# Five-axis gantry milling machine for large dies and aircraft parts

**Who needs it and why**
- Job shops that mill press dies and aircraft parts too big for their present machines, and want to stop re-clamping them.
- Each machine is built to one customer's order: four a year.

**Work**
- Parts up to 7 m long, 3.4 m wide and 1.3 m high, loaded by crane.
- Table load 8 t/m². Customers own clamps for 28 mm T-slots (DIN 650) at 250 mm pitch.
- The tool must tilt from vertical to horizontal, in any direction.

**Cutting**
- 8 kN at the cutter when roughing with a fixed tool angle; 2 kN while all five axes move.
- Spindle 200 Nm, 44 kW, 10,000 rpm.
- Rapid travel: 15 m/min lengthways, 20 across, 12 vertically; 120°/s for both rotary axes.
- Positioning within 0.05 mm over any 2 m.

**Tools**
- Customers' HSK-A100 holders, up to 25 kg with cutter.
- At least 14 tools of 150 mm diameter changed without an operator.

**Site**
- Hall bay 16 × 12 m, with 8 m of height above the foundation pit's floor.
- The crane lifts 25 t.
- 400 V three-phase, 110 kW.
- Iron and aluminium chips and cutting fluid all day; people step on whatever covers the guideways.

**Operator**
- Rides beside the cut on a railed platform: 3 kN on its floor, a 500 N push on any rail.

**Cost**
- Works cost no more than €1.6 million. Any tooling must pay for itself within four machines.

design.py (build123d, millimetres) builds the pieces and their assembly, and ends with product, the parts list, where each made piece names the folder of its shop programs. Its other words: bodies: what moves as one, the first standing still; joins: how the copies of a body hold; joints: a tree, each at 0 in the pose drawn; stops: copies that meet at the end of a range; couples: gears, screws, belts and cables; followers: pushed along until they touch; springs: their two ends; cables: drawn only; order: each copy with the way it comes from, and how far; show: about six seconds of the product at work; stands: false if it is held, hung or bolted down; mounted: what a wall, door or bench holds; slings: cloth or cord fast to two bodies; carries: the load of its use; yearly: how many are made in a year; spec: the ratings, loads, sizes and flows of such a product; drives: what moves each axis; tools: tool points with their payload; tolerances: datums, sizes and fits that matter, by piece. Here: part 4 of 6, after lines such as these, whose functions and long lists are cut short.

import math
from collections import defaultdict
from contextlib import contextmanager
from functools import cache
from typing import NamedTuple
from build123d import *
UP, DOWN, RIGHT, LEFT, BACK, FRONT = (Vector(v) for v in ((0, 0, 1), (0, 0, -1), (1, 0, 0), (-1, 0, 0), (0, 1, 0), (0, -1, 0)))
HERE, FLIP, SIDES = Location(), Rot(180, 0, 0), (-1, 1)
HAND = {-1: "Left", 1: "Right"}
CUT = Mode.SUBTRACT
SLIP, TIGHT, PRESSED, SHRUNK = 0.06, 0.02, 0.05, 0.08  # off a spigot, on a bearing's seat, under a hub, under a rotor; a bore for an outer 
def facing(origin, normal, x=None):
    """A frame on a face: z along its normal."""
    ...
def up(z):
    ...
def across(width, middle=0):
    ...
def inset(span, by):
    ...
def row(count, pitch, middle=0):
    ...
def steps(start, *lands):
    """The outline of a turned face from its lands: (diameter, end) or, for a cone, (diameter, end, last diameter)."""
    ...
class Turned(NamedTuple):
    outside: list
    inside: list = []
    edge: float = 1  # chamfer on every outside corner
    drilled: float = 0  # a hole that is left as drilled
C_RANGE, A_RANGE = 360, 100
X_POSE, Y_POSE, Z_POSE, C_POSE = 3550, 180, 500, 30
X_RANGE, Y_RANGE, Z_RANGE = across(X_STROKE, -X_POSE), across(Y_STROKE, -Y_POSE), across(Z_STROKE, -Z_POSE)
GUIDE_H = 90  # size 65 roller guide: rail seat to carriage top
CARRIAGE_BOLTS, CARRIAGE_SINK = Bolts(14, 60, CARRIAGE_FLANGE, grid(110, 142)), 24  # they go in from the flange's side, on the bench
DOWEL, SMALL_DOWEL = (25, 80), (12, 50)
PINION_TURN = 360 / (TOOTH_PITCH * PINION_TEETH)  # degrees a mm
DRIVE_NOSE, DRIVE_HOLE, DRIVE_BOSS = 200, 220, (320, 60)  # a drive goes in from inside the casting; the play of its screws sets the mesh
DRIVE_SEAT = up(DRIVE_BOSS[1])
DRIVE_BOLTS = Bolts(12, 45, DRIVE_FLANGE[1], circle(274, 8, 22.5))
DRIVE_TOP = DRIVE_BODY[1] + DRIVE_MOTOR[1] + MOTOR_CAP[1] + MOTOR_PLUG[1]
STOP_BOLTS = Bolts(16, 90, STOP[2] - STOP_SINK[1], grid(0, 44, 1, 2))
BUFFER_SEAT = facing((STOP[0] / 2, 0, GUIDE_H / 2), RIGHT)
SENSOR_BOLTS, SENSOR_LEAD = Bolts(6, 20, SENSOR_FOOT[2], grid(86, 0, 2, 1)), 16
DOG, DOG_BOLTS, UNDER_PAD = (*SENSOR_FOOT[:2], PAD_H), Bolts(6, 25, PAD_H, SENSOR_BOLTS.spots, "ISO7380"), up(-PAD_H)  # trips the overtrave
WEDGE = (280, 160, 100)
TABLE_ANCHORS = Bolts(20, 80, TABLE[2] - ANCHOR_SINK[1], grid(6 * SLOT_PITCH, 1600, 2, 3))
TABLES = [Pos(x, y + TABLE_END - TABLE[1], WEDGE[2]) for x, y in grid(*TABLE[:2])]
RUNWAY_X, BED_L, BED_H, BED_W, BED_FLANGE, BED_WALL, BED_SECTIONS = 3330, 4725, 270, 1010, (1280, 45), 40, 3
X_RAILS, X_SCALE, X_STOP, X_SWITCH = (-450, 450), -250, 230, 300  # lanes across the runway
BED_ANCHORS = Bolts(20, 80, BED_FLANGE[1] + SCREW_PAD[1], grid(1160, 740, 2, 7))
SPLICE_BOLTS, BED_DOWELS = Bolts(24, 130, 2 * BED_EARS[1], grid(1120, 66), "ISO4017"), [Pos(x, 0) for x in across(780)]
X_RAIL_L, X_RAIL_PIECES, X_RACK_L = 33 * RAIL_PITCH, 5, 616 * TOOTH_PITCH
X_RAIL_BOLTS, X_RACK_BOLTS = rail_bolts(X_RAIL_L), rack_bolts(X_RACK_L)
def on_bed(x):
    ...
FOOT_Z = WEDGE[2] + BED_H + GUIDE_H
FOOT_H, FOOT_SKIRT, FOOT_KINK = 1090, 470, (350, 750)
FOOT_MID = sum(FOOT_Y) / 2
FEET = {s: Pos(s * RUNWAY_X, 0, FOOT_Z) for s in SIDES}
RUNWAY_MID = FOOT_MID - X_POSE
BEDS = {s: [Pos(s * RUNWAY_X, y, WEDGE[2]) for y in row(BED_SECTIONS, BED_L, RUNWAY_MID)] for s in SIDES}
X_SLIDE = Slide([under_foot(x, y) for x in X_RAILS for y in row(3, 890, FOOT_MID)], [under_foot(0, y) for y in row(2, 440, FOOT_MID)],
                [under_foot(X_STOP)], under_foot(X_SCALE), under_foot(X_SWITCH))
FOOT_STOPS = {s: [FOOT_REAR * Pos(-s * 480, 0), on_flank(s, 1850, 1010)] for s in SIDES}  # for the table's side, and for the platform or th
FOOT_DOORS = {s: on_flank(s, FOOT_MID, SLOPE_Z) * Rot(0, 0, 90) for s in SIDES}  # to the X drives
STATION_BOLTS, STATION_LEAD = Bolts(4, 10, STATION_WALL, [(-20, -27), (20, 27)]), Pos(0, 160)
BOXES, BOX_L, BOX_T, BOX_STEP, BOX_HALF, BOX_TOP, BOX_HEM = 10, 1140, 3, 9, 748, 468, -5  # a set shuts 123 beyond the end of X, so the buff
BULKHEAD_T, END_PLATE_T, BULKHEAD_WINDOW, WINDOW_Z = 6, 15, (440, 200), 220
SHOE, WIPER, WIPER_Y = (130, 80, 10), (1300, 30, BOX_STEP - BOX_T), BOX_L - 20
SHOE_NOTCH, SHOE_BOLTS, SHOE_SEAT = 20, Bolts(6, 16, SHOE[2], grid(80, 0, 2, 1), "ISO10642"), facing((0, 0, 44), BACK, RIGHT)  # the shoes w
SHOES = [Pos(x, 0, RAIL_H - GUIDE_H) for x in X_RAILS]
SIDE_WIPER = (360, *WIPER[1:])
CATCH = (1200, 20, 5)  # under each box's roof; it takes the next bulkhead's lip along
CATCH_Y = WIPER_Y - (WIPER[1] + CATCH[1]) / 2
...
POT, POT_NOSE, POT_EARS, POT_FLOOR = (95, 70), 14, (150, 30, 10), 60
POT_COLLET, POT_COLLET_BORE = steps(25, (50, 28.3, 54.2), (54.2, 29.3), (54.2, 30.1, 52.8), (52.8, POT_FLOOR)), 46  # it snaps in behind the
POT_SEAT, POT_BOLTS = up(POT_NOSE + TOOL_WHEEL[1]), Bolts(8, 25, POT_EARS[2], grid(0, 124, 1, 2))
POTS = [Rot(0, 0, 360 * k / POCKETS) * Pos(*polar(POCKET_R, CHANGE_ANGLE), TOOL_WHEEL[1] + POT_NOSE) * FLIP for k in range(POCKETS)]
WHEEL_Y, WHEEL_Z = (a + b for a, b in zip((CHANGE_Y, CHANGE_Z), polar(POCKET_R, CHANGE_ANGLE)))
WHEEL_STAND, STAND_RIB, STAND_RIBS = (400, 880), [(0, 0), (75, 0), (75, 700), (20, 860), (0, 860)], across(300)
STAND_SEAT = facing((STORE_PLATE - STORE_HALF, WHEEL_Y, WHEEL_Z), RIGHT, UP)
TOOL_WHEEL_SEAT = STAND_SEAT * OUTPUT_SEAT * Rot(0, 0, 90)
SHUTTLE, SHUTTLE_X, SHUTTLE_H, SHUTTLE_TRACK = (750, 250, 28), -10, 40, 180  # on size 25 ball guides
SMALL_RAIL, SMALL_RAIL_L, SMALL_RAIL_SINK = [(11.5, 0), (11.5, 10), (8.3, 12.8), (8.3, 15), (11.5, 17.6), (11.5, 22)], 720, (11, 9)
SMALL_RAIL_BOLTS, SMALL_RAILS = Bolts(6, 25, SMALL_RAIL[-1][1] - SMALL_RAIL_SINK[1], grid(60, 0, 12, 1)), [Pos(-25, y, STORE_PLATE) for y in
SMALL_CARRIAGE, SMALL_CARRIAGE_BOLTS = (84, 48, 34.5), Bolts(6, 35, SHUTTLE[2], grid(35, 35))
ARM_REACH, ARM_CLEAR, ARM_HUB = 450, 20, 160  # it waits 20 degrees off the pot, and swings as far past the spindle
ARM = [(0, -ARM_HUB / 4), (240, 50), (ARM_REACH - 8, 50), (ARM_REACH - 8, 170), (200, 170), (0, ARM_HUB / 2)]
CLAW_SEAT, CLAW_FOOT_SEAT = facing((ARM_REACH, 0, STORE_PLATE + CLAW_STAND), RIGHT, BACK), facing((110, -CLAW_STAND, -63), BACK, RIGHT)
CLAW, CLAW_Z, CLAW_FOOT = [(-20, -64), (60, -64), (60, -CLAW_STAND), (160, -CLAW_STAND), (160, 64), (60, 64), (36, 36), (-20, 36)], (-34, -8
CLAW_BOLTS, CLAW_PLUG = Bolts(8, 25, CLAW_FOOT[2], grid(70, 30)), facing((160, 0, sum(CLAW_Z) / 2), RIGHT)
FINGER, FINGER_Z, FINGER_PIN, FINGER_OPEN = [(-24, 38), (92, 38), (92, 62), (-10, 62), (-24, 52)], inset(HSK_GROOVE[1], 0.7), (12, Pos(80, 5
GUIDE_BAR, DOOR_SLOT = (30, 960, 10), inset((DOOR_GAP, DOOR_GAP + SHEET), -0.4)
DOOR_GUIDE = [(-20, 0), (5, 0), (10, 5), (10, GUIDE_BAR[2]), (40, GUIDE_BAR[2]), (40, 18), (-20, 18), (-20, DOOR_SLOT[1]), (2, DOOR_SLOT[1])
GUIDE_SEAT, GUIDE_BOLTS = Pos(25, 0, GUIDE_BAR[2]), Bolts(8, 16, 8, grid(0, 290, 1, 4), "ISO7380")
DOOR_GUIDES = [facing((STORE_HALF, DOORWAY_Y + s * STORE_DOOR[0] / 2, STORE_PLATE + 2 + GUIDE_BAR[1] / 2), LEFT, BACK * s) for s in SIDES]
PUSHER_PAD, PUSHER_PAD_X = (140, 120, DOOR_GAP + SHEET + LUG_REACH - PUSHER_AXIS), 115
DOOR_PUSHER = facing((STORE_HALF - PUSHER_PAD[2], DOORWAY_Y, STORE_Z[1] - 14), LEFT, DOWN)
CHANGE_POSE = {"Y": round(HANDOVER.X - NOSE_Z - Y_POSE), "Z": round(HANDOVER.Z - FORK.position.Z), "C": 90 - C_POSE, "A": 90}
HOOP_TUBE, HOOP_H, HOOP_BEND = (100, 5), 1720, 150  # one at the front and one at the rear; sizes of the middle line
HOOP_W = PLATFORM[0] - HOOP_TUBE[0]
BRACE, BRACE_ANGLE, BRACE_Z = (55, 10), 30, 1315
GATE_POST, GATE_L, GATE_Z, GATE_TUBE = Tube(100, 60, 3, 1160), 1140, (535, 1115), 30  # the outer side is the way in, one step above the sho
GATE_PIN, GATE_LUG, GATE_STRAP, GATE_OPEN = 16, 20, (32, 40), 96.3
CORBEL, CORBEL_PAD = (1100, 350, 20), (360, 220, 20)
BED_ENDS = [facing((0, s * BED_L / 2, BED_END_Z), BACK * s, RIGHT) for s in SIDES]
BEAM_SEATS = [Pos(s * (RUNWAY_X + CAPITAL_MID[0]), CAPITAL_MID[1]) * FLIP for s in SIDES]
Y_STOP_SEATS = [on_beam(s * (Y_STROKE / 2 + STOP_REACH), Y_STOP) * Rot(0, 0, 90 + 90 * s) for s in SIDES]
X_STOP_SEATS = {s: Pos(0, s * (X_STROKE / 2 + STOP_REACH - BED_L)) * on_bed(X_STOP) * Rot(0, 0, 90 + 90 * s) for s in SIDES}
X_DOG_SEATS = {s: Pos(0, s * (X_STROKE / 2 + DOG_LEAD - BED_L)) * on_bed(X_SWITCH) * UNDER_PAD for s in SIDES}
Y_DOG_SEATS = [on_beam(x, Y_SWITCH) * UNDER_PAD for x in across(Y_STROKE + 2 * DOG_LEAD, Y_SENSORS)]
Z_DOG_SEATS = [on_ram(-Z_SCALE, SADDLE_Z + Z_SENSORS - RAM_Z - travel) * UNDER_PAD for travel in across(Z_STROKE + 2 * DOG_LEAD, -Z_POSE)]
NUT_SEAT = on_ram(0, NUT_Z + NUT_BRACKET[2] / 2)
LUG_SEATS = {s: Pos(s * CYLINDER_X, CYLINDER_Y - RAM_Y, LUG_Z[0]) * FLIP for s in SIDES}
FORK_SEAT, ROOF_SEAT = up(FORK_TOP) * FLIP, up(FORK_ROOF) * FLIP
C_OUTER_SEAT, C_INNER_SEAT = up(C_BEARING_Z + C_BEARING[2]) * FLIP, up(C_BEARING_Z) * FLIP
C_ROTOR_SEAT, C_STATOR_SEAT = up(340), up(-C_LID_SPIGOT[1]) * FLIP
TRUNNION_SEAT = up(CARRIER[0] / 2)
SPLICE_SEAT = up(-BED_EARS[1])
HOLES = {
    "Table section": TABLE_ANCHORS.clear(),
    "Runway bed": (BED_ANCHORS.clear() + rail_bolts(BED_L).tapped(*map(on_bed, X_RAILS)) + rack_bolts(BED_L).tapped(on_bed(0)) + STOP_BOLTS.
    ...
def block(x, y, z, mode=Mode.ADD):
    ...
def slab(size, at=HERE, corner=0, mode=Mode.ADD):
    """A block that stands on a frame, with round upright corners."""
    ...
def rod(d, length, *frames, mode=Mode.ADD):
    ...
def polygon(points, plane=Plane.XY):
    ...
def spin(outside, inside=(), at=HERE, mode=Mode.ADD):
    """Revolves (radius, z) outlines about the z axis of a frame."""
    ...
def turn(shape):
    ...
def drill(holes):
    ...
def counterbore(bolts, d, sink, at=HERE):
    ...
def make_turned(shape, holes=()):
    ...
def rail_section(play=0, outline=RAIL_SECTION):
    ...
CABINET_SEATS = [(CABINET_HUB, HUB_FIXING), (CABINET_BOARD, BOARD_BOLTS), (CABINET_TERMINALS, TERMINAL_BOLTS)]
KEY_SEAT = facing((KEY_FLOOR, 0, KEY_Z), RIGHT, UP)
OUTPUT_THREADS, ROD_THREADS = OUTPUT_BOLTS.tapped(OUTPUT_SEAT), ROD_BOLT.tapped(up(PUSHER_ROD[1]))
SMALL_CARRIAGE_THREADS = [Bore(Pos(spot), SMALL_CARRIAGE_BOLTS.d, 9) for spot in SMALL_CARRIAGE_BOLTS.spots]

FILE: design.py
def make_electric_cylinder():
    """It lies along x on two feet, with its motor folded back beside it."""
    bore, (rear, front) = PUSHER_NUT
    with BuildPart() as cylinder:
        block((0, PUSHER[0]), across(PUSHER[1]), across(PUSHER[1], PUSHER_AXIS))
        block((0, PUSHER_BELT[0]), inset((PUSHER_MOTOR_Y, 0), -PUSHER_BELT[1] / 2), across(PUSHER_BELT[1], PUSHER_AXIS))
        block((0, PUSHER_MOTOR[0]), across(PUSHER_MOTOR[1], PUSHER_MOTOR_Y), across(PUSHER_MOTOR[1], PUSHER_AXIS))
        rod(*SMALL_PLUG, PUSHER_PLUG)
        for x in {x for x, _ in PUSHER_BOLTS.spots}:
            slab((*PUSHER_FOOT, PUSHER_BOLTS.grip), Pos(x, 0))
            slab((PUSHER_FOOT[0], PUSHER[1], PUSHER_AXIS), Pos(x, 0))
        spin(steps(rear - SLIP, (bore + 0.1, front + CHANGER_STROKE + SLIP), (PUSHER_ROD[0] + 0.1, PUSHER[0])), at=PUSHER_LINE, mode=CUT)
        drill(PUSHER_BOLTS.clear())
    return cylinder.part


def make_cylinder_rod():
    bore, (rear, front) = PUSHER_NUT
    return make_turned(Turned(steps(rear, (bore, front), PUSHER_ROD)), ROD_THREADS)


def make_rod_lug():
    with BuildPart() as lug:
        block((-LUG_REACH, 0), across(ROD_LUG[0]), (0, ROD_LUG[1]))
        rod(*ROD_LUG)
        drill(ROD_BOLT.clear())
    return lug.part


def make_tool_wheel(holes=HOLES["Tool wheel"]):
    with BuildPart() as wheel:
        with BuildSketch():
            Circle(TOOL_WHEEL[0] / 2)
            Circle((ACTUATOR_PILOT[0] + PILOT_PLAY) / 2, mode=CUT)
            with PolarLocations(POCKET_R, POCKETS, CHANGE_ANGLE):
                Circle((POT[0] + PILOT_PLAY) / 2, mode=CUT)
            with Locations(*WHEEL_WINDOWS[1]):
                Circle(WHEEL_WINDOWS[0] / 2, mode=CUT)
        extrude(amount=TOOL_WHEEL[1])
        drill(holes)
    return wheel.part


def make_tool_pot():
    with BuildPart() as pot:
        turn(Turned(steps(0, POT), steps(0, (HSK[0] + 0.1, HSK[1], HSK[2] + 0.1), (HSK[2] + 0.1, POT_FLOOR), (POT_COLLET_BORE, POT[1]))))
        with BuildSketch(Plane(POT_SEAT)):
            SlotOverall(*POT_EARS[:2], rotation=90)
            Circle(HSK[0] / 2 + 1, mode=CUT)
        extrude(amount=POT_EARS[2])
        spin(POT_COLLET, steps(POT_COLLET[0][1], (POT_COLLET_BORE, POT_FLOOR)))
        for angle in across(90):  # the collet's slits
            slab((POT_FLOOR, 2, POT_FLOOR), Rot(0, 0, angle), mode=CUT)
        block((POT_FLOOR / 2, HSK[0] / 2), across(DRIVE_KEY), (HSK_SLOT_FLOORS[1] + 1, POT_FLOOR))
        drill(POT_BOLTS.clear(POT_SEAT))
    return pot.part


def make_shuttle_rail():
    with BuildPart() as rail:
        extrude(rail_section(0, SMALL_RAIL), SMALL_RAIL_L / 2, both=True)
        counterbore(SMALL_RAIL_BOLTS, *SMALL_RAIL_SINK)
    return rail.part


def make_shuttle_carriage():
    with BuildPart() as carriage:
        slab(SMALL_CARRIAGE, FLIP)
        extrude(up(-SHUTTLE_H) * rail_section(0.05, SMALL_RAIL), SMALL_CARRIAGE[0], both=True, mode=CUT)
        drill(SMALL_CARRIAGE_THREADS)
    return carriage.part


def make_changer_arm(holes=HOLES["Changer arm"]):
    """It is cranked, so that it passes beside the cutter."""
    with BuildPart() as arm:
        with BuildSketch() as outline:
            Polygon(*ARM, align=None)
            fillet(outline.vertices().filter_by_position(Axis.X, ARM_HUB, ARM_REACH), 10)
            Circle(ARM_HUB / 2)
            Circle((ACTUATOR_PILOT[0] + PILOT_PLAY) / 2, mode=CUT)
        extrude(amount=STORE_PLATE)
        drill(holes)
    return arm.part


def make_gripper_claw():
    pin, pivot = FINGER_PIN
    with BuildPart() as claw:
        for (low, high), mouth in ((CLAW_Z, HSK_FLANGE[0] + 2), (FINGER_Z, HSK_GROOVE[0] + 0.2)):  # its body, and the ridge that enters the groove
            with BuildSketch(Plane.XY.offset(low)):
                Polygon(*CLAW, align=None)
                SlotCenterPoint((-mouth, 0), (0, 0), mouth, mode=CUT)
            extrude(amount=high - low)
        block((HSK_NOTCH + 0.3, HSK_FLANGE[0]), across(DRIVE_KEY), (HSK_FLANGE[1], CLAW_Z[1]))
        block((0, FINGER[1][0] + 4), (CLAW[-1][1], HSK_FLANGE[0]), inset(FINGER_Z, -SLIP), CUT)
        spin(steps(CLAW_Z[0], (pin, CLAW_Z[1])), at=pivot)
        slab(CLAW_FOOT, CLAW_FOOT_SEAT)
        rod(*SMALL_PLUG, CLAW_PLUG)
        drill(CLAW_BOLTS.clear(CLAW_FOOT_SEAT))
    return claw.part


def make_gripper_finger():
    """It hooks over the groove, past its middle."""
    pin, pivot = FINGER_PIN
    with BuildPart() as finger:
        with BuildSketch(Plane.XY.offset(FINGER_Z[0])):
            Polygon(*FINGER, align=None)
            Circle((HSK_GROOVE[0] + 0.2) / 2, mode=CUT)
            with Locations(pivot):
                Circle((pin + SLIP) / 2, mode=CUT)
        extrude(amount=FINGER_Z[1] - FINGER_Z[0])
    return finger.part


def make_door_guide(holes=HOLES["Door guide"]):
    with BuildPart() as guide:
        extrude(polygon(DOOR_GUIDE, Plane.XZ), GUIDE_BAR[1] / 2, both=True)
        drill(holes)
    return guide.part


# ---- Platform
def make_hoop():
    (d, wall), (left, right) = HOOP_TUBE, across(HOOP_W)
    with BuildPart() as hoop:
        with BuildLine():
            FilletPolyline((left, 0), (left, HOOP_H), (right, HOOP_H), (right, 0), radius=HOOP_BEND)
        with BuildSketch(Plane((left, 0, 0), z_dir=BACK)):
            Circle(d / 2)
            Circle(d / 2 - wall, mode=CUT)
        sweep()
    return hoop.part


def make_brace():
    """Its ends are cut to the inside of the hoop."""
    with BuildPart() as brace:
        with BuildSketch():
            RectangleRounded(HOOP_W - HOOP_TUBE[0], 2 * HOOP_H - HOOP_TUBE[0], HOOP_BEND - HOOP_TUBE[0] / 2)
            with Locations((0, BRACE_Z)):
                Rectangle(2 * HOOP_W, BRACE[0], -BRACE_ANGLE, mode=Mode.INTERSECT)
        extrude(amount=BRACE[1] / 2, both=True)
    return brace.part


def make_corbel():
    """Stands on its pad, with its top edge along x = half the pad's height."""
    top = CORBEL_PAD[0] / 2
    with BuildPart() as corbel:
        extrude(polygon([(top, 0), (top, CORBEL[0]), (top - 30, CORBEL[0]), (top - 70, 260), (top - CORBEL[1], 120), (top - CORBEL[1], 0)], Plane.XZ), CORBEL[2] / 2, both=True)
    return corbel.part


def make_gate():
    with BuildPart() as gate:
        block((-GATE_L, 0), across(GATE_TUBE), GATE_Z)
        block((GATE_TUBE - GATE_L, -GATE_TUBE / 2), across(GATE_TUBE), inset(GATE_Z, GATE_TUBE), CUT)
        spin(steps(GATE_Z[0], (GATE_TUBE, GATE_Z[1])))
        spin(steps(GATE_Z[0], (GATE_PIN + 0.1, GATE_Z[1])), mode=CUT)
    return gate.part


def make_gate_hinge():
    with BuildPart() as hinge:
        block((-GATE_TUBE / 2, GATE_STRAP[1]), across(GATE_TUBE), inset(GATE_Z, -GATE_LUG))
        block((-GATE_TUBE / 2, GATE_STRAP[0]), across(GATE_TUBE), inset(GATE_Z, -0.1), CUT)
        spin(steps(GATE_Z[0] - GATE_LUG, (GATE_PIN, GATE_Z[1] + GATE_LUG)))
    return hinge.part


# ---- Screws: head across, head high, key across flats
HEADS = {"ISO4762": {4: (7, 4, 3), 6: (10, 6, 5), 8: (13, 8, 6), 10: (16, 10, 8), 12: (18, 12, 10), 14: (21, 14, 12), 16: (24, 16, 14), 20: (30, 20, 17)},
         "ISO7380": {6: (10.5, 3.3, 4), 8: (14, 4.4, 5), 10: (17.5, 5.5, 6)}, "ISO4017": {24: (36, 15, 0)}, "ISO10642": {6: (13.44, 3.72, 4), 8: (17.92, 4.96, 5)}}
NUTS = {24: (36, 21.5, 28.7)}  # across flats, high, high with the collar


def make_screw(standard, d, length):
    head, high, key = HEADS[standard][d]
    outline = {"ISO7380": steps(0, (head, high / 4), (head, high, 0.6 * head)), "ISO10642": steps(-high, (d, 0, head))}.get(standard, steps(0, (head, high)))
    with BuildPart() as screw:
        rod(d, length, FLIP)
        if key:
            spin(outline)
        with BuildSketch(Plane.XY.offset(outline[-1][1])):
            RegularPolygon((key or head) / 2, 6, major_radius=False)
        extrude(amount=-0.55 * high, mode=CUT) if key else extrude(amount=-high)
    return screw.part


def make_nut(d):
    flats, high, collar = NUTS[d]
    with BuildPart() as nut:
        with BuildSketch():
            RegularPolygon(flats / 2, 6, major_radius=False)
        extrude(amount=high)
        spin(steps(high, (0.94 * flats, collar, 0.8 * flats)))  # holds the nylon insert
        rod(d, collar, mode=CUT)
    return nut.part


# ---- Places, joins and joints, listed in the order of assembly
PLACES, BODIES, SCREWS = defaultdict(list), defaultdict(list), {}
JOINS, JOINTS, STOPS, COUPLES, FOLLOWERS, CABLES, ORDER, TELESCOPES = ([] for _ in range(8))
BENCHES = [ORDER]
SCREW_NAMES = {"ISO4762": "Cap screw", "ISO7380": "Button screw", "ISO4017": "Hex screw", "ISO10642": "Sunk screw"}  # cap screws 12.9, hex screws 10.9; those without a nut go in with threadlocker


def xyz(vector):
    return [round(c, 4) for c in Vector(vector)]


def normal(at):
    return Plane(at).z_dir


def point(at, *local):
    return (at * Pos(*local)).position


def place(name, body, at, **joins):
    """Stands one more copy of a piece on a frame. The keywords name the copies that it is welded, pressed or glued to."""
    PLACES[name].append(at)
    copy = f"{name}-{len(PLACES[name])}"
    BODIES[body].append(copy)
    for kind, others in joins.items():
        JOINS.extend([copy, other, kind] for other in ([others] if isinstance(others, str) else others))
    return copy

def put(copies, *moves, **more):
    """One step of the assembly. The moves lead from the copies' place outward."""
    way = {"path": [xyz(m) for m in moves]} if moves[1:] else {"from": xyz(moves[0].normalized()), "travel": round(moves[0].length)} if moves else {}
    BENCHES[-1].append({"put": copies} | way | more)
    return copies


def fit(name, body, at, *moves, **joins):
    return put([place(name, body, at, **joins)], *moves)[0]


def screw(bolts, body, at, via=(), travel=0):
    """The screws of one joint. Those inside a casting or a box are brought in one by one, by way of some points."""
    name = f"{SCREW_NAMES[bolts.head]} M{bolts.d}x{bolts.length}"
    SCREWS[name] = (bolts.head, bolts.d, bolts.length)
    seats, lift = [at * Pos(x, y, bolts.grip) for x, y in bolts.spots], normal(at) * max(bolts.length + 30, travel)
    if not via:
        return put([place(name, body, seat) for seat in seats], lift)
    for seat in seats:
        stations = [seat.position + lift, *via]
        fit(name, body, seat, lift, *(b - a for a, b in zip(stations, stations[1:])))


def mount(name, body, at, bolts, seat=HERE, travel=200, via=()):
    """A piece that is set on its seat the way its screws go, and the screws."""
    copy = fit(name, body, at, normal(at * seat) * travel)
    screw(bolts, body, at * seat, via, 0 if via else travel)
    return copy


@contextmanager
def group(name, *moves):
    """What is built aside first, and then brought in as one."""
    BENCHES.append([])
    yield
    ORDER.append({"group": name, "steps": BENCHES.pop()})
    put(["@" + name], *moves)


def bearing(name, housing, shaft, at, move, turned=HERE, **joins):
    """Both rings of a bearing, each on its body. The joins hold the inner one."""
    put([place(f"{name} outer ring", housing, at), place(f"{name} inner ring", shaft, at * turned, **joins)], move)


def joint(name, kind, on, moves, at, axis, span=None, **more):
    JOINTS.append({"name": name, "type": kind, "on": on, "moves": moves, "at": xyz(at.position), "axis": xyz(axis)} | ({"range": list(span)} if span else {}) | more)


def follower(body, on, at, axis, drive, span, ratio):
    """The bend of a chain, which its moving end tows through half of an axis' travel."""
    joint(body, "slide", on, body, at, axis, sorted(ratio * end for end in span))
    COUPLES.append({"follows": body, "drive": drive, "ratio": ratio, "cable": True})


def set_axes():
    joint("X", "slide", "frame", "gantry", Pos(0, FOOT_MID, FOOT_Z), BACK, X_RANGE)
    joint("Y", "slide", "gantry", "saddle", SADDLE * behind_saddle(0, Y_PINIONS), RIGHT, Y_RANGE)
    joint("Z", "slide", "saddle", "ram", SADDLE * in_way(0, SADDLE_H / 2), UP, Z_RANGE)
    joint("C", "hinge", "ram", "fork", C_AXIS, UP, across(2 * C_RANGE, -C_POSE))
    joint("A", "hinge", "fork", "carrier", FORK, normal(FORK * ARMS[1]), across(2 * A_RANGE))
    joint("spindle", "hinge", "carrier", "spindle", FORK, DOWN)


def fit_stop(body, at):
    with group(f"stop {len(PLACES['Buffer']) + 1}", normal(at * BUFFER_SEAT) * -300, normal(at) * 300):
        fit("Stop block", body, at)
        fit("Buffer", body, at * BUFFER_SEAT, normal(at * BUFFER_SEAT) * 60)
    screw(STOP_BOLTS, body, at)


def fit_dowels(body, at, spots, piece, size=DOWEL, travel=0):
    name = "Dowel" if size == DOWEL else "Small dowel"
    put([place(name, body, at * spot * up(-size[1] / 2), press=piece) for spot in spots], normal(at) * (travel or 2 * size[1]))


def fit_station(body, at):
    fit("Cable gland", body, at * STATION_LEAD, normal(at) * 60)
    mount("Stop station", body, at, STATION_BOLTS)
    put([place(name, body, at) for name in ("Stop station lid", "Stop button")], normal(at) * 100)


def build_runway(frames):
    beds, middle = [fit("Runway bed", "frame", frames[0], UP * 500)], frames[BED_SECTIONS // 2]
    for last, at in zip(frames, frames[1:]):
        splice = last * BED_ENDS[1] * SPLICE_SEAT
        fit_dowels("frame", last * BED_ENDS[1], BED_DOWELS, beds[-1])
        beds.append(fit("Runway bed", "frame", at, BACK * DOWEL[1], UP * 500))
        screw(SPLICE_BOLTS, "frame", splice)
        put([place("Lock nut M24", "frame", splice * Pos(spot) * FLIP) for spot in SPLICE_BOLTS.spots], FRONT * 60)
    for at in frames:
        screw(BED_ANCHORS, "frame", at, travel=500)
    for x in X_RAILS:
        for along in row(X_RAIL_PIECES, X_RAIL_L):
            mount("Runway rail", "frame", middle * on_bed(x) * Pos(along, 0), X_RAIL_BOLTS)
    mount("Runway rack", "frame", middle * on_bed(0), X_RACK_BOLTS)
    fit("Runway scale", "frame", middle * on_bed(X_SCALE), UP * 100, glue=beds)
    for at, end in zip((frames[0], frames[-1]), SIDES):
        mount("Trip dog", "frame", at * X_DOG_SEATS[end], DOG_BOLTS)
    fit_stop("frame", frames[0] * X_STOP_SEATS[-1])


def build_base():
    for frames, bolts in ((TABLES, TABLE_ANCHORS), (BEDS[-1] + BEDS[1], BED_ANCHORS)):
        put([place("Levelling wedge", "frame", at * Pos(x, y, -WEDGE[2])) for at in frames for x, y in bolts.spots], UP * 500)
    for at in TABLES:  # milled edge to milled edge, with a gauge in the slots across each joint
        mount("Table section", "frame", at, TABLE_ANCHORS, travel=500)
    for frames in BEDS.values():
        build_runway(frames)
    troughs = [("Chain trough", Pos(X_CHAIN_X, y, SLEEPER[2]), TROUGH_BOLTS) for y in row(TROUGHS, TROUGH.length, RUNWAY_MID)]
    for name, at, bolts in [*troughs, ("Connector box", CONNECTOR_AT, CONNECTOR_BOLTS)]:
        put([place("Anchor rail", "frame", at * Pos(x, y, -SLEEPER[2])) for x, y in bolts.spots], UP * 200)
        mount(name, "frame", at, bolts, travel=500)
    for y in FIXED_ENDS:
        mount("Runway chain end", "frame", facing((X_CHAIN_X, RUNWAY_MID + y, SLEEPER[2] + SHEET), UP, BACK), FIXED_END_BOLTS, up(-SHEET))
    fit("Runway chain", "runway chains", X_OVAL * facing((0, 0, 0), RIGHT, BACK), UP * 200)
    follower("runway chains", "frame", X_OVAL, BACK, "X", X_RANGE, 0.5)


def fit_drives(slide, body, at, axis, rack):
    for seat in (at * f for f in slide.drives):
        name, number = rack.rsplit("-", 1)
        along = Plane(PLACES[name][int(number) - 1]).to_local_coords(seat.position).X
        rotor = f"feed pinion {len(PLACES['Feed pinion']) + 1}"
        out = UP * FOOT_H if axis == "X" else DOWN * SADDLE_H
        _, pinion = put([place("Feed gearmotor", body, seat), place("Feed pinion", rotor, seat * Rot(0, 0, 90 + along * PINION_TURN))], normal(seat) * (GUIDE_H + DRIVE_BOSS[1]), out)
        screw(DRIVE_BOLTS, body, seat * DRIVE_SEAT, [point(seat * DRIVE_SEAT, 0, 0, DRIVE_TOP + DRIVE_BOLTS.grip) + out], DRIVE_TOP)
        joint(rotor, "hinge", body, rotor, seat, normal(seat))
        COUPLES.append({"follows": rotor, "drive": axis, "ratio": PINION_TURN, "between": [pinion, rack]})


def equip_slide(slide, body, at):
    """What a foot or the saddle gets on the bench, before it is run on to its rails from their end."""
    for f in slide.carriages:
        mount("Carriage", body, at * f, CARRIAGE_BOLTS, FLIP)
    for f in slide.strikers:
        mount("Stop block", body, at * f * FLIP, STOP_BOLTS)
    mount("Scale reader", body, at * slide.reader * FLIP, SENSOR_BOLTS)
    mount("Overtravel switch", body, at * slide.switch * FLIP, SENSOR_BOLTS)


def build_leg(side):
    foot, column = FEET[side], COLUMNS[side]
    with group(f"{HAND[side].lower()} foot", BACK * 3800, UP * 600):
        casting = fit(f"{HAND[side]} foot", "gantry", foot)
        equip_slide(X_SLIDE, "gantry", foot)
        if side < 0:
            mount("Tow arm", "gantry", foot * TOW_SEAT, TOW_BOLTS)
            mount("Runway chain end", "gantry", foot * TOW_SEAT * TOW_END, CHAIN_END_BOLTS)
    fit_stop("frame", BEDS[side][-1] * X_STOP_SEATS[1])
    fit_drives(X_SLIDE, "gantry", foot, "X", f"Runway rack-{1 + SIDES.index(side)}")
    mount("Foot door", "gantry", foot * FOOT_DOORS[side], SERVICE_BOLTS)
    for seat in FOOT_STOPS[side]:
        fit_station("gantry", foot * seat)
    mount(f"{HAND[side]} column", "gantry", column, COLUMN_BOLTS, via=[point(column, 0, WELL_Y, z) for z in (300, COLUMN_H + 200)])
    for spot in COLUMN_DOWELS:  # reamed through both, once the column is plumb
        fit("Dowel", "gantry", column * spot * up(-DOWEL[1] / 2), UP * 2 * DOWEL[1], Vector(0, WELL_Y) - spot.position, UP * COLUMN_H, press=casting)
    mount("Manhole cover", "gantry", column * MANHOLE_SEAT, MANHOLE_BOLTS)
    mount("Work lamp", "gantry", column * lamp_seat(side), LAMP_BOLTS, travel=500)


def build_covers(side, end):
    """Box 0 is fast to the foot, the last to the runway's end, and the others rest on the rails. Each draws the next one out by its catch, and pushes it shut with its shoes."""
    at, name = FEET[side] * COVER_SETS[end], f"{HAND[side].lower()} {'rear' if end > 0 else 'front'} box"
    span = BED_SECTIONS * BED_L / 2 + end * (RUNWAY_MID - at.position.Y)
    pitch = (span - BOX_L) / (BOXES - 1)
    stroke = pitch - BOX_DRAWN, pitch - BOX_SHUT
    bodies, plates = ["gantry", *(f"{name} {k}" for k in range(1, BOXES - 1)), "frame"], {}
    mount("Cover flange", "gantry", at, FLANGE_BOLTS, FLANGE_SEAT)
    mount("Runway end plate", "frame", at * Pos(0, span), BED_END_BOLTS, END_PLATE_SEAT)
    for k, body in reversed(list(enumerate(bodies))):
        box = at * Pos(0, END_PLATE_T + k * pitch)
        with group(f"{name} {k}", UP * 600):
            shell = fit(f"Cover box {k}", body, box)
            if k:
                plates[k] = fit(f"Cover bulkhead {k}", body, box * Pos(0, -BULKHEAD_T), BACK * (-50 * end), weld=shell)
                shoes = [mount("Glide shoe", body, box * spot, SHOE_BOLTS, SHOE_SEAT, BOX_L) for spot in SHOES]
            if k < BOXES - 1:
                catch = fit("Cover catch", body, box * Pos(0, CATCH_Y, BOX_TOP - k * BOX_STEP - BOX_T - CATCH[2]), DOWN * 500, weld=shell)
                fit("Cover wiper", body, box * Pos(0, WIPER_Y, BOX_TOP - (k + 1) * BOX_STEP), DOWN * 500, glue=shell)
                cheeks = [facing((s * (BOX_HALF - (k + 1) * BOX_STEP), WIPER_Y, SIDE_WIPER[0] / 2), RIGHT * s, UP) for s in SIDES]
                put([place("Side wiper", body, box * f, glue=shell) for f in cheeks], DOWN * 500)
        if k in BOX_SEATS:
            screw(BOX_BOLTS, body, box * BOX_SEATS[k])
        else:  # it slides on the next box, through its whole stroke where the gantry leaves it room
            joint(body, "slide", bodies[k + 1], body, box, BACK * end, stroke, lifts_off=True, after={"X": end * sum(stroke)})
            STOPS.extend({"joint": body, "at": limit, "between": [copy, plates[k + 1]]} for limit, copy in zip(stroke, (catch, shoes[0])))
    TELESCOPES.append((end, stroke, bodies[1:-1]))


def gantry_at(x):
    """X, and the cover boxes that the gantry has taken along, one after another, on its way there."""
    pose = {"X": x}
    for end, (drawn, shut), boxes in TELESCOPES:
        free = shut if end * x > 0 else drawn
        pose |= {box: free * min(1, max(0, end * x / free - k)) for k, box in enumerate(boxes, 1)}
    return pose


def mount_on_beam(name, seats, bolts):
    return [mount(name, "gantry", BEAM * seat, bolts, travel=300) for seat in seats]


def build_beam():
    beam = fit("Beam", "gantry", BEAM, UP * 200)
    for seat in BEAM_SEATS:  # the dowels go in once the gantry is square
        screw(BEAM_BOLTS, "gantry", BEAM * seat)
        fit_dowels("gantry", BEAM * seat, BEAM_DOWELS, beam)
    for z in Y_RAILS:
        mount("Beam rail", "gantry", BEAM * on_beam(0, z), Y_RAIL_BOLTS)
    mount("Beam rack", "gantry", BEAM * on_beam(0, Y_PINIONS), Y_RACK_BOLTS)
    fit("Beam scale", "gantry", BEAM * on_beam(0, Y_SCALE), FRONT * 100, glue=beam)
    fit_stop("gantry", BEAM * Y_STOP_SEATS[0])
    mount_on_beam("Trip dog", Y_DOG_SEATS, DOG_BOLTS)
    mount_on_beam("Upper track", UPPER_TRACK_SEATS, TRACK_BOLTS)
    mount_on_beam("Fascia", FASCIA_SEATS[::2], FASCIA_BOLTS)
    mount_on_beam("Middle fascia", FASCIA_SEATS[1:2], FASCIA_BOLTS)
    mount_on_beam("Beam lid", BEAM_WINDOWS, BEAM_LID_BOLTS)
    for seat in Y_FIXED_ENDS:
        mount("Beam chain end", "gantry", BEAM * FASCIA_SEATS[1] * seat * up(SHEET), FIXED_END_BOLTS, up(-SHEET))
    for at in (BEAM * f for f in CABINETS.values()):
        mount("Terminal cabinet", "gantry", at, CABINET_BOLTS, via=[point(at, 0, y, 200) for y in (0, CABINET[1])])
        for name, (seat, bolts) in zip(("Encoder hub", "Sensor board", "Terminal rail"), CABINET_SEATS):
            mount(name, "gantry", at * seat, bolts, travel=CABINET[1])
        mount("Cabinet door", "gantry", at * CABINET_DOOR, DOOR_BOLTS)
    mount("Accumulator", "gantry", COLUMNS[1] * BOTTLE_SEAT, BOTTLE_BOLTS, travel=600)


def build_guard(side):
    at = BEAM * GUARDS[side]
    with group(f"{HAND[side].lower()} guard", UP * 300):
        rail = fit("Guard rail", "gantry", at * Pos(GUARD_X - GUARD_BEVEL, 0, GUARD_Z) * Rot(0, -4 * GUARD_MITRE, 0))
        corner = fit("Guard corner", "gantry", at * Pos(GUARD_X, 0, GUARD_Z - GUARD_BEVEL) * Rot(0, -2 * GUARD_MITRE, 0), FRONT * 100, weld=rail)
        for name, foot, over in zip(("Guard post", "Guard leg"), GUARD_FEET, (rail, corner)):
            upright = fit(name, "gantry", at * foot * up(GUARD_FOOT[2]), FRONT * 100, weld=over)
            fit("Guard foot", "gantry", at * foot, DOWN * 100, weld=upright)
    for foot in GUARD_FEET:
        screw(GUARD_BOLTS, "gantry", at * foot)


def fit_cradle_wheel(at):
    """At an axle's end."""
    body, seat = f"cradle wheel {len(PLACES['Cradle wheel']) + 1}", at * up(-WHEEL_PLAY - CRADLE_WHEEL[1])
    fit("Wheel flange", body, seat * up(-WHEEL_FLANGE[1]), normal(at) * 200)
    mount("Cradle wheel", body, seat, HUB_BOLTS)
    joint(body, "hinge", "beam chains", body, seat, BACK)


def build_beam_chains():
    body = "beam chains"
    lower, upper = (Y_OVAL * facing((-Y_CHAIN_HALF, 0, z), RIGHT, BACK) for z in across(2 * CRADLE_GAP + CRADLE_BAR.h))
    with group(body, UP * 400):
        bars = [fit("Cradle bar", body, lower)]
        posts = put([place("Cradle post", body, Y_OVAL * Pos(x, 0, -CRADLE_GAP), weld=bars) for x in CRADLE_POSTS], UP * 100)
        bars.append(fit("Cradle bar", body, upper, UP * 100, weld=posts))
        axles = [Y_OVAL * facing((x, 0, 0), FRONT, LEFT if x < 0 else RIGHT) for x in row(3, Y_CHAIN_HALF)]
        for axle in axles:
            noses = [fit("Cradle nose", body, axle * end * up(CRADLE_BAR.w / 2), normal(axle * end) * 100, weld=bars) for end in (HERE, FLIP)]
            fit("Cradle axle", body, axle, FRONT * 400, weld=noses)
        left = Y_OVAL * facing((-Y_CHAIN_HALF, 0, 0), FRONT, RIGHT)
        cheeks = [fit("Cradle cheek", body, left * up(z), FRONT * z, weld=bars) for z in across(CRADLE_BAR.w + SHEET, -SHEET / 2)]
        fit("Cradle axle", body, left * Pos(BRACKET_TIE), FRONT * 400, weld=cheeks)
        for at in (axle * end for axle in axles for end in AXLE_ENDS):
            fit_cradle_wheel(at)
        for at in (axle * end for axle in axles[1:] for end in AXLE_ENDS):
            mount("Axle cap", body, at, AXLE_BOLT)
        for z, end in zip(across(AXLE[1] + SHEET, -SHEET / 2), AXLE_ENDS[::-1]):
            fit("Axle bracket", body, left * up(z), FRONT * z)
            for spot in BRACKET_BOLTS.spots:
                screw(AXLE_BOLT, body, left * Pos(spot) * end)
        put([place("Beam chain", body, Y_OVAL * facing((0, 0, 0), FRONT, RIGHT))], in_place="wound")  # laid round the cradle link by link
    follower(body, "gantry", Y_OVAL, RIGHT, "Y", Y_RANGE, 0.5)


def build_saddle():
    with group("saddle", RIGHT * 4300, FRONT * 600):
        saddle = fit("Saddle", "saddle", SADDLE)
        equip_slide(Z_SLIDE, "saddle", SADDLE)
        equip_slide(Y_SLIDE, "saddle", SADDLE)
    fit_stop("gantry", BEAM * Y_STOP_SEATS[1])
    fit_drives(Y_SLIDE, "saddle", SADDLE, "Y", "Beam rack-1")
    for seat in CHEEK_HATCHES:
        mount("Service lid", "saddle", SADDLE * seat, SERVICE_BOLTS, travel=60)
    for seat in LOWER_TRACK_SEATS:
        fit("Lower track", "gantry", BEAM * seat, DOWN * 400)
        screw(TRACK_BOLTS, "gantry", BEAM * seat)
    mount_on_beam("Track stay", STAY_SEATS, STAY_BOLTS)
    for s, seat in zip(SIDES, END_COVER_SEATS):  # what is glued on is hook-and-loop tape, so that the bellows slide back on their hangers
        bellows = fit(f"{HAND[s]} bellows", "saddle", Pos(Y_POSE + s * SADDLE_W / 2, 0, BELLOWS_Z[0]), RIGHT * (s * BELLOWS_END), glue=saddle)
        fit("Beam end cover", "gantry", BEAM * seat, RIGHT * (s * 300), glue=bellows)
        screw(END_COVER_BOLTS, "gantry", BEAM * seat)
    arm = SADDLE * MAST_SEAT * facing((0, -MAST.h / 2, FOOT_PLATE[1] + MAST.length + MAST_ARM.h / 2), BACK, RIGHT)
    with group("mast", UP * 300):
        foot = fit("Post foot", "saddle", SADDLE * MAST_SEAT)
        mast = fit("Mast", "saddle", SADDLE * MAST_SEAT * up(FOOT_PLATE[1]), UP * 100, weld=foot)
        fit("Mast arm", "saddle", arm, UP * 100, weld=mast)
        mount("Beam chain end", "saddle", arm * MAST_END, CHAIN_END_BOLTS)
    screw(FOOT_PLATE_BOLTS, "saddle", SADDLE * MAST_SEAT)


def build_ram():
    bridge, nut = SADDLE * SCREW_SEAT, RAM * Pos(0, SCREW_Y - RAM_Y, NUT_Z)
    with group("ram", UP * 2400):
        ram = fit("Ram", "ram", RAM)
        for x in Z_RAILS:
            mount("Ram rail", "ram", RAM * on_ram(x), Z_RAIL_BOLTS)
        fit("Ram scale", "ram", RAM * on_ram(Z_SCALE), BACK * 100, glue=ram)
        for seat in Z_DOG_SEATS:
            mount("Trip dog", "ram", RAM * seat, DOG_BOLTS)
        fit("Nut bracket", "ram", nut, BACK * 100)
        screw(NUT_BRACKET_BOLTS, "ram", RAM * NUT_SEAT)
        mount("Name plate", "ram", RAM * NAME_SEAT, NAME_BOLTS)
        for seat in SHOULDER_SEATS.values():
            fit("Ram chain end", "ram", RAM * seat * up(-LOOP_END_T), DOWN * 400)
            screw(SHOULDER_BOLTS, "ram", RAM * seat)
        mount("Round lid", "ram", RAM * up(RAM_H), LID_BOLTS)
        mount("Service lid", "ram", RAM * RAM_HATCH, SERVICE_BOLTS)
    mount("Screw bridge", "saddle", bridge, BRIDGE_BOLTS)
    mount("Screw housing", "saddle", bridge, Z_HOUSING_BOLTS, Z_HOUSING_SEAT)
    bearing("Thrust bearing", "saddle", "lift screw", bridge * THRUST_SEAT, UP * 300)
    screw(THRUST_BOLTS, "saddle", bridge * THRUST_SEAT)
    unit = put([place("Ball screw", "lift screw", bridge), place("Ball nut", "ram", nut)], DOWN * 2000)
    screw(NUT_BOLTS, "ram", nut * FLIP, travel=2000)
    fit("Screw lock nut", "lift screw", bridge * THRUST_SEAT * up(THRUST[2]), UP * 300)
    coupling = fit("Coupling", "lift screw", bridge, UP * 300, clamp=unit[0])
    put([place("Lift gearmotor", "saddle", bridge * Z_MOTOR_SEAT), place("Lift motor shaft", "lift screw", bridge * Z_MOTOR_SEAT, clamp=coupling)], UP * 200)
    screw(Z_MOTOR_BOLTS, "saddle", bridge * Z_MOTOR_SEAT)
    joint("lift screw", "hinge", "saddle", "lift screw", bridge, UP)
    COUPLES.append({"follows": "lift screw", "drive": "Z", "ratio": -360 / SCREW_LEAD, "between": unit, "unit": True})


def build_balance(side):
    stool, hand = SADDLE * STOOL_SEATS[side > 0], HAND[side].lower()
    cylinder, post = (stool * f for f in STOOL_TOPS[::side])
    box, loop = post * up(FOOT_PLATE[1] + POST.length), facing((Y_POSE + side * LOOP_X, LOOP_Y, LOOP_Z), FRONT * side, DOWN)
    guide = box * facing((0, LOOP_Y - CYLINDER_Y, 0), UP, RIGHT * side)
    mount("Cylinder stool", "saddle", stool, STOOL_BOLTS)
    put([place("Balance cylinder", "saddle", cylinder), place("Balance rod", "ram", cylinder)], UP * 2100)
    screw(FOOT_PLATE_BOLTS, "saddle", cylinder)
    fit("Lock nut M24", "ram", RAM * LUG_SEATS[side], DOWN * 60)
    with group(f"{hand} chain box", UP * 200):
        foot = fit("Post foot", "saddle", post)
        tube = fit("Post", "saddle", post * up(FOOT_PLATE[1]), UP * 100, weld=foot)
        floor = fit("Chain box floor", "saddle", box, UP * 100, weld=tube)
        sides = put([place("Chain box side", "saddle", box * Pos(x, 0), weld=floor) for x in across(CHAIN_BOX_W - SHEET)], UP * 100)
        fit("Loop guide", "saddle", guide, UP * 800, weld=floor)
        fit("Chain box hood", "saddle", box, UP * 600, weld=sides)
        if side > 0:
            fit("Cable shield", "saddle", box * CABLE_SHIELD_SEAT, RIGHT * 100, weld=sides[1])
        fit("Ram chain end", "saddle", guide * LOOP_END_SEAT * up(-LOOP_END_T), DOWN * 600)
        screw(LOOP_END_BOLTS, "saddle", guide * LOOP_END_SEAT, [point(box, side * CHAIN_BOX_W / 4, CHAIN_BOX_W, CHAIN_BOX_EAVE / 2)])
    screw(FOOT_PLATE_BOLTS, "saddle", post)
    fit("Ram chain", f"{hand} ram chain", loop, DOWN * 1200)
    follower(f"{hand} ram chain", "ram", loop, UP, "Z", Z_RANGE, -0.5)


def fit_clamp(body, turning, at, angle=0):
    """The clamp and the angle encoder of the C or the A axis."""
    mount("Axis clamp", body, at, CLAMP_BOLTS, travel=300)
    mount("Encoder ring", turning, at * up(CLAMP[2] + ENCODER_LIFT) * Rot(0, 0, angle), ENCODER_BOLTS, travel=300)
    mount("Angle reader", body, at * READER_SEAT, SENSOR_BOLTS)

def build_c_axis():
    lid = C_AXIS * up(C_TOP)
    with group("C unit", DOWN * 400):
        neck = fit("Neck", "ram", C_AXIS)
        bearing("C bearing", "ram", "fork", C_AXIS * C_OUTER_SEAT, DOWN * 150, Rot(0, 0, -C_POSE))
        screw(C_OUTER_BOLTS, "ram", C_AXIS * C_OUTER_SEAT)
        sleeve = mount("C sleeve", "fork", C_TURNED, C_INNER_BOLTS, C_INNER_SEAT, 600)
        mount("C rotor", "fork", C_TURNED, C_ROTOR_BOLTS, C_ROTOR_SEAT, 400)
        with group("C stator", UP * 400):
            fit("C stator", "ram", lid * C_STATOR_SEAT)
            mount("Neck lid", "ram", lid, C_STATOR_BOLTS, C_STATOR_SEAT * FLIP)
        screw(C_LID_BOLTS, "ram", lid)
        bearing("C upper bearing", "ram", "fork", C_AXIS * up(C_UPPER_Z), UP * 200, press=sleeve)
        fit_dowels("ram", lid, C_LID_DOWELS, neck, SMALL_DOWEL)
        fit_clamp("ram", "fork", lid * up(C_LID_T), C_POSE)
        fit("C seal", "ram", C_AXIS * up(C_BORES[1][1] - C_SEAL[2]), DOWN * 60, press=neck)
    screw(NECK_BOLTS, "ram", RAM * FLIP, travel=400)
    fit_dowels("ram", RAM * FLIP, NECK_DOWELS, neck, travel=400)
    with group("fork", DOWN * 100):
        fork = fit("Fork", "fork", FORK)
        for arm in (FORK * a for a in ARMS.values()):
            bearing("A bearing", "fork", "carrier", arm * up(A_BEARING_U), normal(arm) * 300)
            screw(A_OUTER_BOLTS, "fork", arm * up(A_BEARING_U))
            fit("A seal", "fork", arm * up(A_BORES[1][1] - A_SEAL[2]), normal(arm) * -60, DOWN * 600, press=fork)
        for name, seats in (("Screw plug", PLUG_SEATS), ("Grease nipple", [GREASE_SEAT]), ("Release button", [BUTTON_SEAT])):
            put([place(name, "fork", FORK * seat) for seat in seats], normal(FORK * seats[0]) * 100)
        fit_station("fork", FORK * HEAD_STOP)
    screw(FORK_BOLTS, "fork", FORK * FORK_SEAT, travel=1200)
    fit_dowels("fork", FORK * FORK_SEAT, FORK_DOWELS, fork, travel=1200)
    mount("Round lid", "fork", FORK * ROOF_SEAT, LID_BOLTS, travel=900)


def build_spindle():
    """The rotor is balanced to G2.5 with everything on it, at the flinger and at the motor's end ring."""
    shaft = fit("Spindle shaft", "spindle", FORK)
    bearing("Front bearing", "carrier", "spindle", FORK * up(FRONT_BEARINGS_Z[0]), UP * 650, press=shaft)
    fit("Inner spacer", "spindle", FORK * up(SPACER_Z), UP * 600)
    fit("Outer spacer", "carrier", FORK * up(SPACER_Z), UP * 600)
    bearing("Front bearing", "carrier", "spindle", FORK * up(FRONT_BEARINGS_Z[1]), UP * 600, press=shaft)
    fit("Spindle lock nut", "spindle", FORK * up(FRONT_BEARINGS_Z[1] + FRONT_BEARING[2]), UP * 500)
    fit("Spindle nose", "carrier", FORK, UP * 650)
    mount("Nose cap", "carrier", FORK, CAP_BOLTS, CAP_SEAT)
    fit("Air elbow", "carrier", FORK * AIR_PORT, normal(FORK * AIR_PORT) * 100)
    fit("Flinger", "spindle", FORK, DOWN * 100, press=shaft)
    fit("Spindle rotor", "spindle", FORK * up(SPINDLE_ROTOR_Z), UP * 400, press=shaft)
    with group("spindle jacket", UP * 500):
        jacket = fit("Spindle jacket", "carrier", FORK)
        fit("Spindle stator", "carrier", FORK * up(SPINDLE_STATOR_Z), UP * 400, press=jacket)
        put([place("O-ring", "carrier", FORK * up(z), press=jacket) for z in O_RINGS], UP * 400)  # stretched into their grooves, and squeezed 20% by the carrier
    mount("Spindle shield", "carrier", FORK, SHIELD_BOLTS, SHIELD_SEAT)
    bearing("Rear bearing", "carrier", "spindle", FORK * up(REAR_BEARING_Z), UP * 100, press=shaft)
    fit("Tone wheel", "spindle", FORK * up(REAR_BEARING_Z + REAR_BEARING[2]), UP * 100, press=shaft)
    fit("Disc springs", "spindle", FORK * up(DISC_SPRINGS_Z), UP * 250)
    drawbar = fit("Drawbar", "drawbar", FORK, UP * 700)
    _, piston = put([place("Release unit", "carrier", FORK * RELEASE_SEAT), place("Release piston", "release piston", FORK * RELEASE_SEAT)], UP * 200)
    screw(RELEASE_BOLTS, "carrier", FORK * RELEASE_SEAT, travel=200)
    segments = {}
    for body, seat in ((f"segment {k + 1}", FORK * Rot(0, 0, angle)) for k, angle in enumerate(row(SEGMENTS, 360 / SEGMENTS))):
        segments[body] = fit("Gripper segment", body, seat, Plane(seat).x_dir * -SEGMENT_FOOT, DOWN * 100), seat
        joint(body, "hinge", "spindle", body, seat * SEGMENT_PIVOT, normal(seat * SEGMENT_PIVOT), (0, SEGMENT_FOLD))
    cone, seal = put([place("Clamping cone", "drawbar", FORK), place("Cone seal", "drawbar", FORK * up(CONE_SEAL_Z))], DOWN * 150)
    joint("drawbar", "slide", "spindle", "drawbar", FORK, DOWN, (0, DRAW_STROKE))
    joint("tool release", "slide", "carrier", "release piston", FORK * RELEASE_SEAT, DOWN, (0, RELEASE_STROKE))
    FOLLOWERS.append({"joint": "drawbar", "between": [drawbar, piston], "toward": -1})
    FOLLOWERS.extend({"joint": body, "between": [segment, cone], "toward": 1} for body, (segment, _) in segments.items())
    freed = {segment: xyz(Plane(seat).x_dir * -SEGMENT_FOOT) for segment, seat in segments.values()}  # where the clamping set stands while the piston pushes
    return freed | {copy: xyz(DOWN * (DRAW_STROKE - KNOCK_OUT)) for copy in (cone, seal, drawbar)}


def build_tool(name, body, at, *moves, **joins):
    """An arbor with its face mill and coolant tube."""
    with group(name, *moves):
        holder = fit("Tool holder", body, at, **joins)
        fit("Coolant tube", body, at, normal(at) * 100)
        mount("Face mill", body, at * FACE_MILL_SEAT, FACE_MILL_BOLTS, FLIP)
    return holder


def build_tilt_motor(at):
    out, rotor = normal(at) * 300, at * Rot(0, 0, (180 + SPRUNG_TURN * TILT_WHEEL / 2) / TILT_PINION)
    with group("tilt motor", out):
        shaft = fit("Tilt pinion shaft", "tilt rotor", rotor)
        bearing("Tilt bearing", "fork", "tilt rotor", at * up(TILT_BEARINGS_Z[0]), out, press=shaft)
        fit("Tilt spacer", "tilt rotor", rotor * up(TILT_BEARINGS_Z[0] + TILT_BEARING[2]), out)
        fit("Tilt motor flange", "fork", at, out)
        bearing("Tilt bearing", "fork", "tilt rotor", at * up(TILT_BEARINGS_Z[1]), out, press=shaft)
        fit("Bell spacer", "tilt rotor", rotor * up(TILT_BEARINGS_Z[1] + TILT_BEARING[2]), out)
        fit("Key", "tilt rotor", rotor * KEY_SEAT, normal(rotor * KEY_SEAT) * 100)
        with group("tilt rotor", out):
            bell = fit("Rotor bell", "tilt rotor", rotor, press=shaft)
            fit("Tilt rotor", "tilt rotor", rotor * up(TILT_ROTOR_Z), -out, press=bell)
        fit("Bell lock nut", "tilt rotor", rotor * up(ROTOR_BELL.outside[-1][1]), out)
        fit("Tilt stator", "fork", at * TILT_STATOR_SEAT, out)
        screw(TILT_STATOR_BOLTS, "fork", at * TILT_STATOR_SEAT * FLIP)
    screw(MOTOR_FLANGE_BOLTS, "fork", at)
    joint("tilt rotor", "hinge", "fork", "tilt rotor", at, -normal(at))
    COUPLES.append({"follows": "tilt rotor", "drive": "A", "ratio": -TILT_WHEEL / TILT_PINION, "between": [shaft, "Tilt wheel-1"]})


def build_a_axis():
    left, right = (FORK * ARMS[s] for s in SIDES)
    with group("spindle carrier", DOWN * 800):
        fit("Spindle carrier", "carrier", FORK)
        for side, seat in WATER_PORTS.items():
            nipple = f"{HAND[side].lower()} water nipple"
            put([place("Water swivel", "carrier", FORK * seat), place("Hose nipple", nipple, FORK * seat)], normal(FORK * seat) * 200)
            joint(nipple, "hinge", "carrier", nipple, FORK * seat, normal(FORK * seat))
        with group("spindle", DOWN * 600):
            freed = build_spindle()
        screw(SPINDLE_BOLTS, "carrier", FORK * SPINDLE_SEAT)
        mount("Nose cowl", "carrier", FORK * SPINDLE_SEAT, COWL_BOLTS, travel=300)
        mount("Spindle hood", "carrier", FORK * up(CARRIER_Z[1]), HOOD_BOLTS, travel=300)
        mount("Hood lid", "carrier", FORK * up(CARRIER_Z[1]) * HOOD_LID_SEAT, HOOD_LID_BOLTS)
        mount("Rating plate", "carrier", FORK * RATING_SEAT, RATING_BOLTS)
    mount("Drive trunnion", "carrier", left, TRUNNION_BOLTS, TRUNNION_SEAT, 350)
    fit("Fitting ring", "carrier", right * TRUNNION_SEAT, normal(right) * 350)
    mount("Clamp trunnion", "carrier", right, CLAMP_TRUNNION_BOLTS, TRUNNION_SEAT, 350)
    with group("tilt wheel", normal(left) * 300):
        fit("Tilt wheel", "carrier", left * up(WHEEL_U))
        lying = facing((SPRING_R, -WHEEL_SPRING[2] / 2, WHEEL_U + SPRUNG_T), BACK)
        put([place("Wheel spring", "carrier", left * Rot(0, 0, angle) * lying) for angle in SPRING_ANGLES], normal(left) * -100)
        fit("Tilt wheel half", "carrier", left * up(WHEEL_U) * Rot(0, 0, -SPRUNG_TURN), normal(left) * -100)
    screw(WHEEL_BOLTS, "carrier", left * TRUNNION_FLANGE)
    screw(A_INNER_BOLTS, "carrier", right * TRUNNION_FLANGE, travel=350)
    build_tilt_motor(left * TILT_SEAT)
    fit_clamp("fork", "carrier", right * up(CLAMP_U))
    mount("Sensor board", "fork", FORK * FORK_BOARD, BOARD_BOLTS, travel=300)
    for angle in (0, 180):
        mount("Fork cover", "fork", FORK * Rot(0, 0, angle), COVER_BOLTS, ARMS[1] * up(ARM_FACE))  # milled rim on milled rim, with liquid gasket
    holder = build_tool("tool", "tool", FORK * up(NOSE_Z), DOWN * TOOL_DRAW)
    ORDER[-1]["aside"] = freed
    joint("tool", "slide", "spindle", "tool", FORK * up(NOSE_Z), DOWN, (0, TOOL_DRAW), comes_out=True, after={"A": CHANGE_POSE["A"], "tool release": RELEASE_STROKE - KNOCK_OUT}, holds_by=["Gripper segment-1", holder])


STORE_TOP = [point(COLUMNS[-1] * STORE_SEAT * STORE_DECK, STORE[0] / 4, 0, z) for z in across(STORE[2] / 2, STORE[2])]  # screws come in this way, before the roof is on


def fit_actuator(name, on, at, span=None, turned=HERE, via=(), **more):
    put([place("Rotary actuator", on, at), place("Actuator output", name, at * turned)], normal(at) * 100, UP * STORE[2])
    screw(ACTUATOR_BOLTS, on, at, via, ACTUATOR_BODY[1] + ACTUATOR_BOLTS.length)
    joint(name, "hinge", on, name, at * OUTPUT_SEAT, normal(at), span, **more)


def fit_pusher(body, at, out, *moves, **more):
    """An electric cylinder with its rod so far out. The ends of its stroke are the stops."""
    cylinder, rod_copy = put([place("Electric cylinder", "gantry", at), place("Cylinder rod", body, at * PUSHER_LINE * up(out))], *moves)
    joint(body, "slide", "gantry", body, at * PUSHER_LINE, normal(at * PUSHER_LINE) * (-1 if out else 1), (0, CHANGER_STROKE), **more)
    STOPS.extend({"joint": body, "at": end, "between": [rod_copy, cylinder]} for end in (0, CHANGER_STROKE))


def build_store_shell(at):
    floor = fit("Store floor", "gantry", at)
    back = fit("Store back", "gantry", at, UP * STORE[2], weld=floor)
    skin = fit("Store skin", "gantry", at, UP * STORE[2], weld=[floor, back])
    stand = fit("Wheel stand", "gantry", at * STAND_SEAT, UP * STORE[2], weld=[floor, skin])
    ribs = [facing((STAND_SEAT.position.X, WHEEL_Y + y + STORE_PLATE / 2, STORE_PLATE), FRONT, RIGHT) for y in STAND_RIBS]
    put([place("Stand rib", "gantry", at * rib, weld=[floor, stand]) for rib in ribs], UP * STORE[2])
    wall = fit("Store wall", "gantry", at, RIGHT * 100, weld=[floor, back, skin])
    put([place("Guide bar", "gantry", at * f * GUIDE_SEAT * up(-GUIDE_BAR[2]), weld=wall) for f in DOOR_GUIDES], UP * STORE[2])
    fit("Cylinder pad", "gantry", at * DOOR_PUSHER * Pos(PUSHER_PAD_X, 0, -PUSHER_PAD[2]), UP * STORE[2], weld=wall)
    for seat, side in zip(LEDGE_SEATS, (skin, wall)):
        fit("Roof ledge", "gantry", at * STORE_DECK * seat * up(STORE_Z[1] - ROOF_LEDGE[2]), UP * 100, weld=side)


def build_tool_wheel(at):
    body, wheel = "tool wheel", at * TOOL_WHEEL_SEAT
    fit_actuator(body, "gantry", at * STAND_SEAT, via=STORE_TOP)
    with group(body, RIGHT * 100, UP * STORE[2]):
        fit("Tool wheel", body, wheel)
        pots = [mount("Tool pot", body, wheel * f, POT_BOLTS, POT_SEAT) for f in POTS]
    screw(OUTPUT_BOLTS, body, wheel, STORE_TOP)
    for k in LOADED_POCKETS:  # a cutter over 160 leaves the pots beside it empty
        build_tool(f"tool {k}", body, wheel * POTS[k], RIGHT * 260, UP * STORE[2], snap=pots[k])
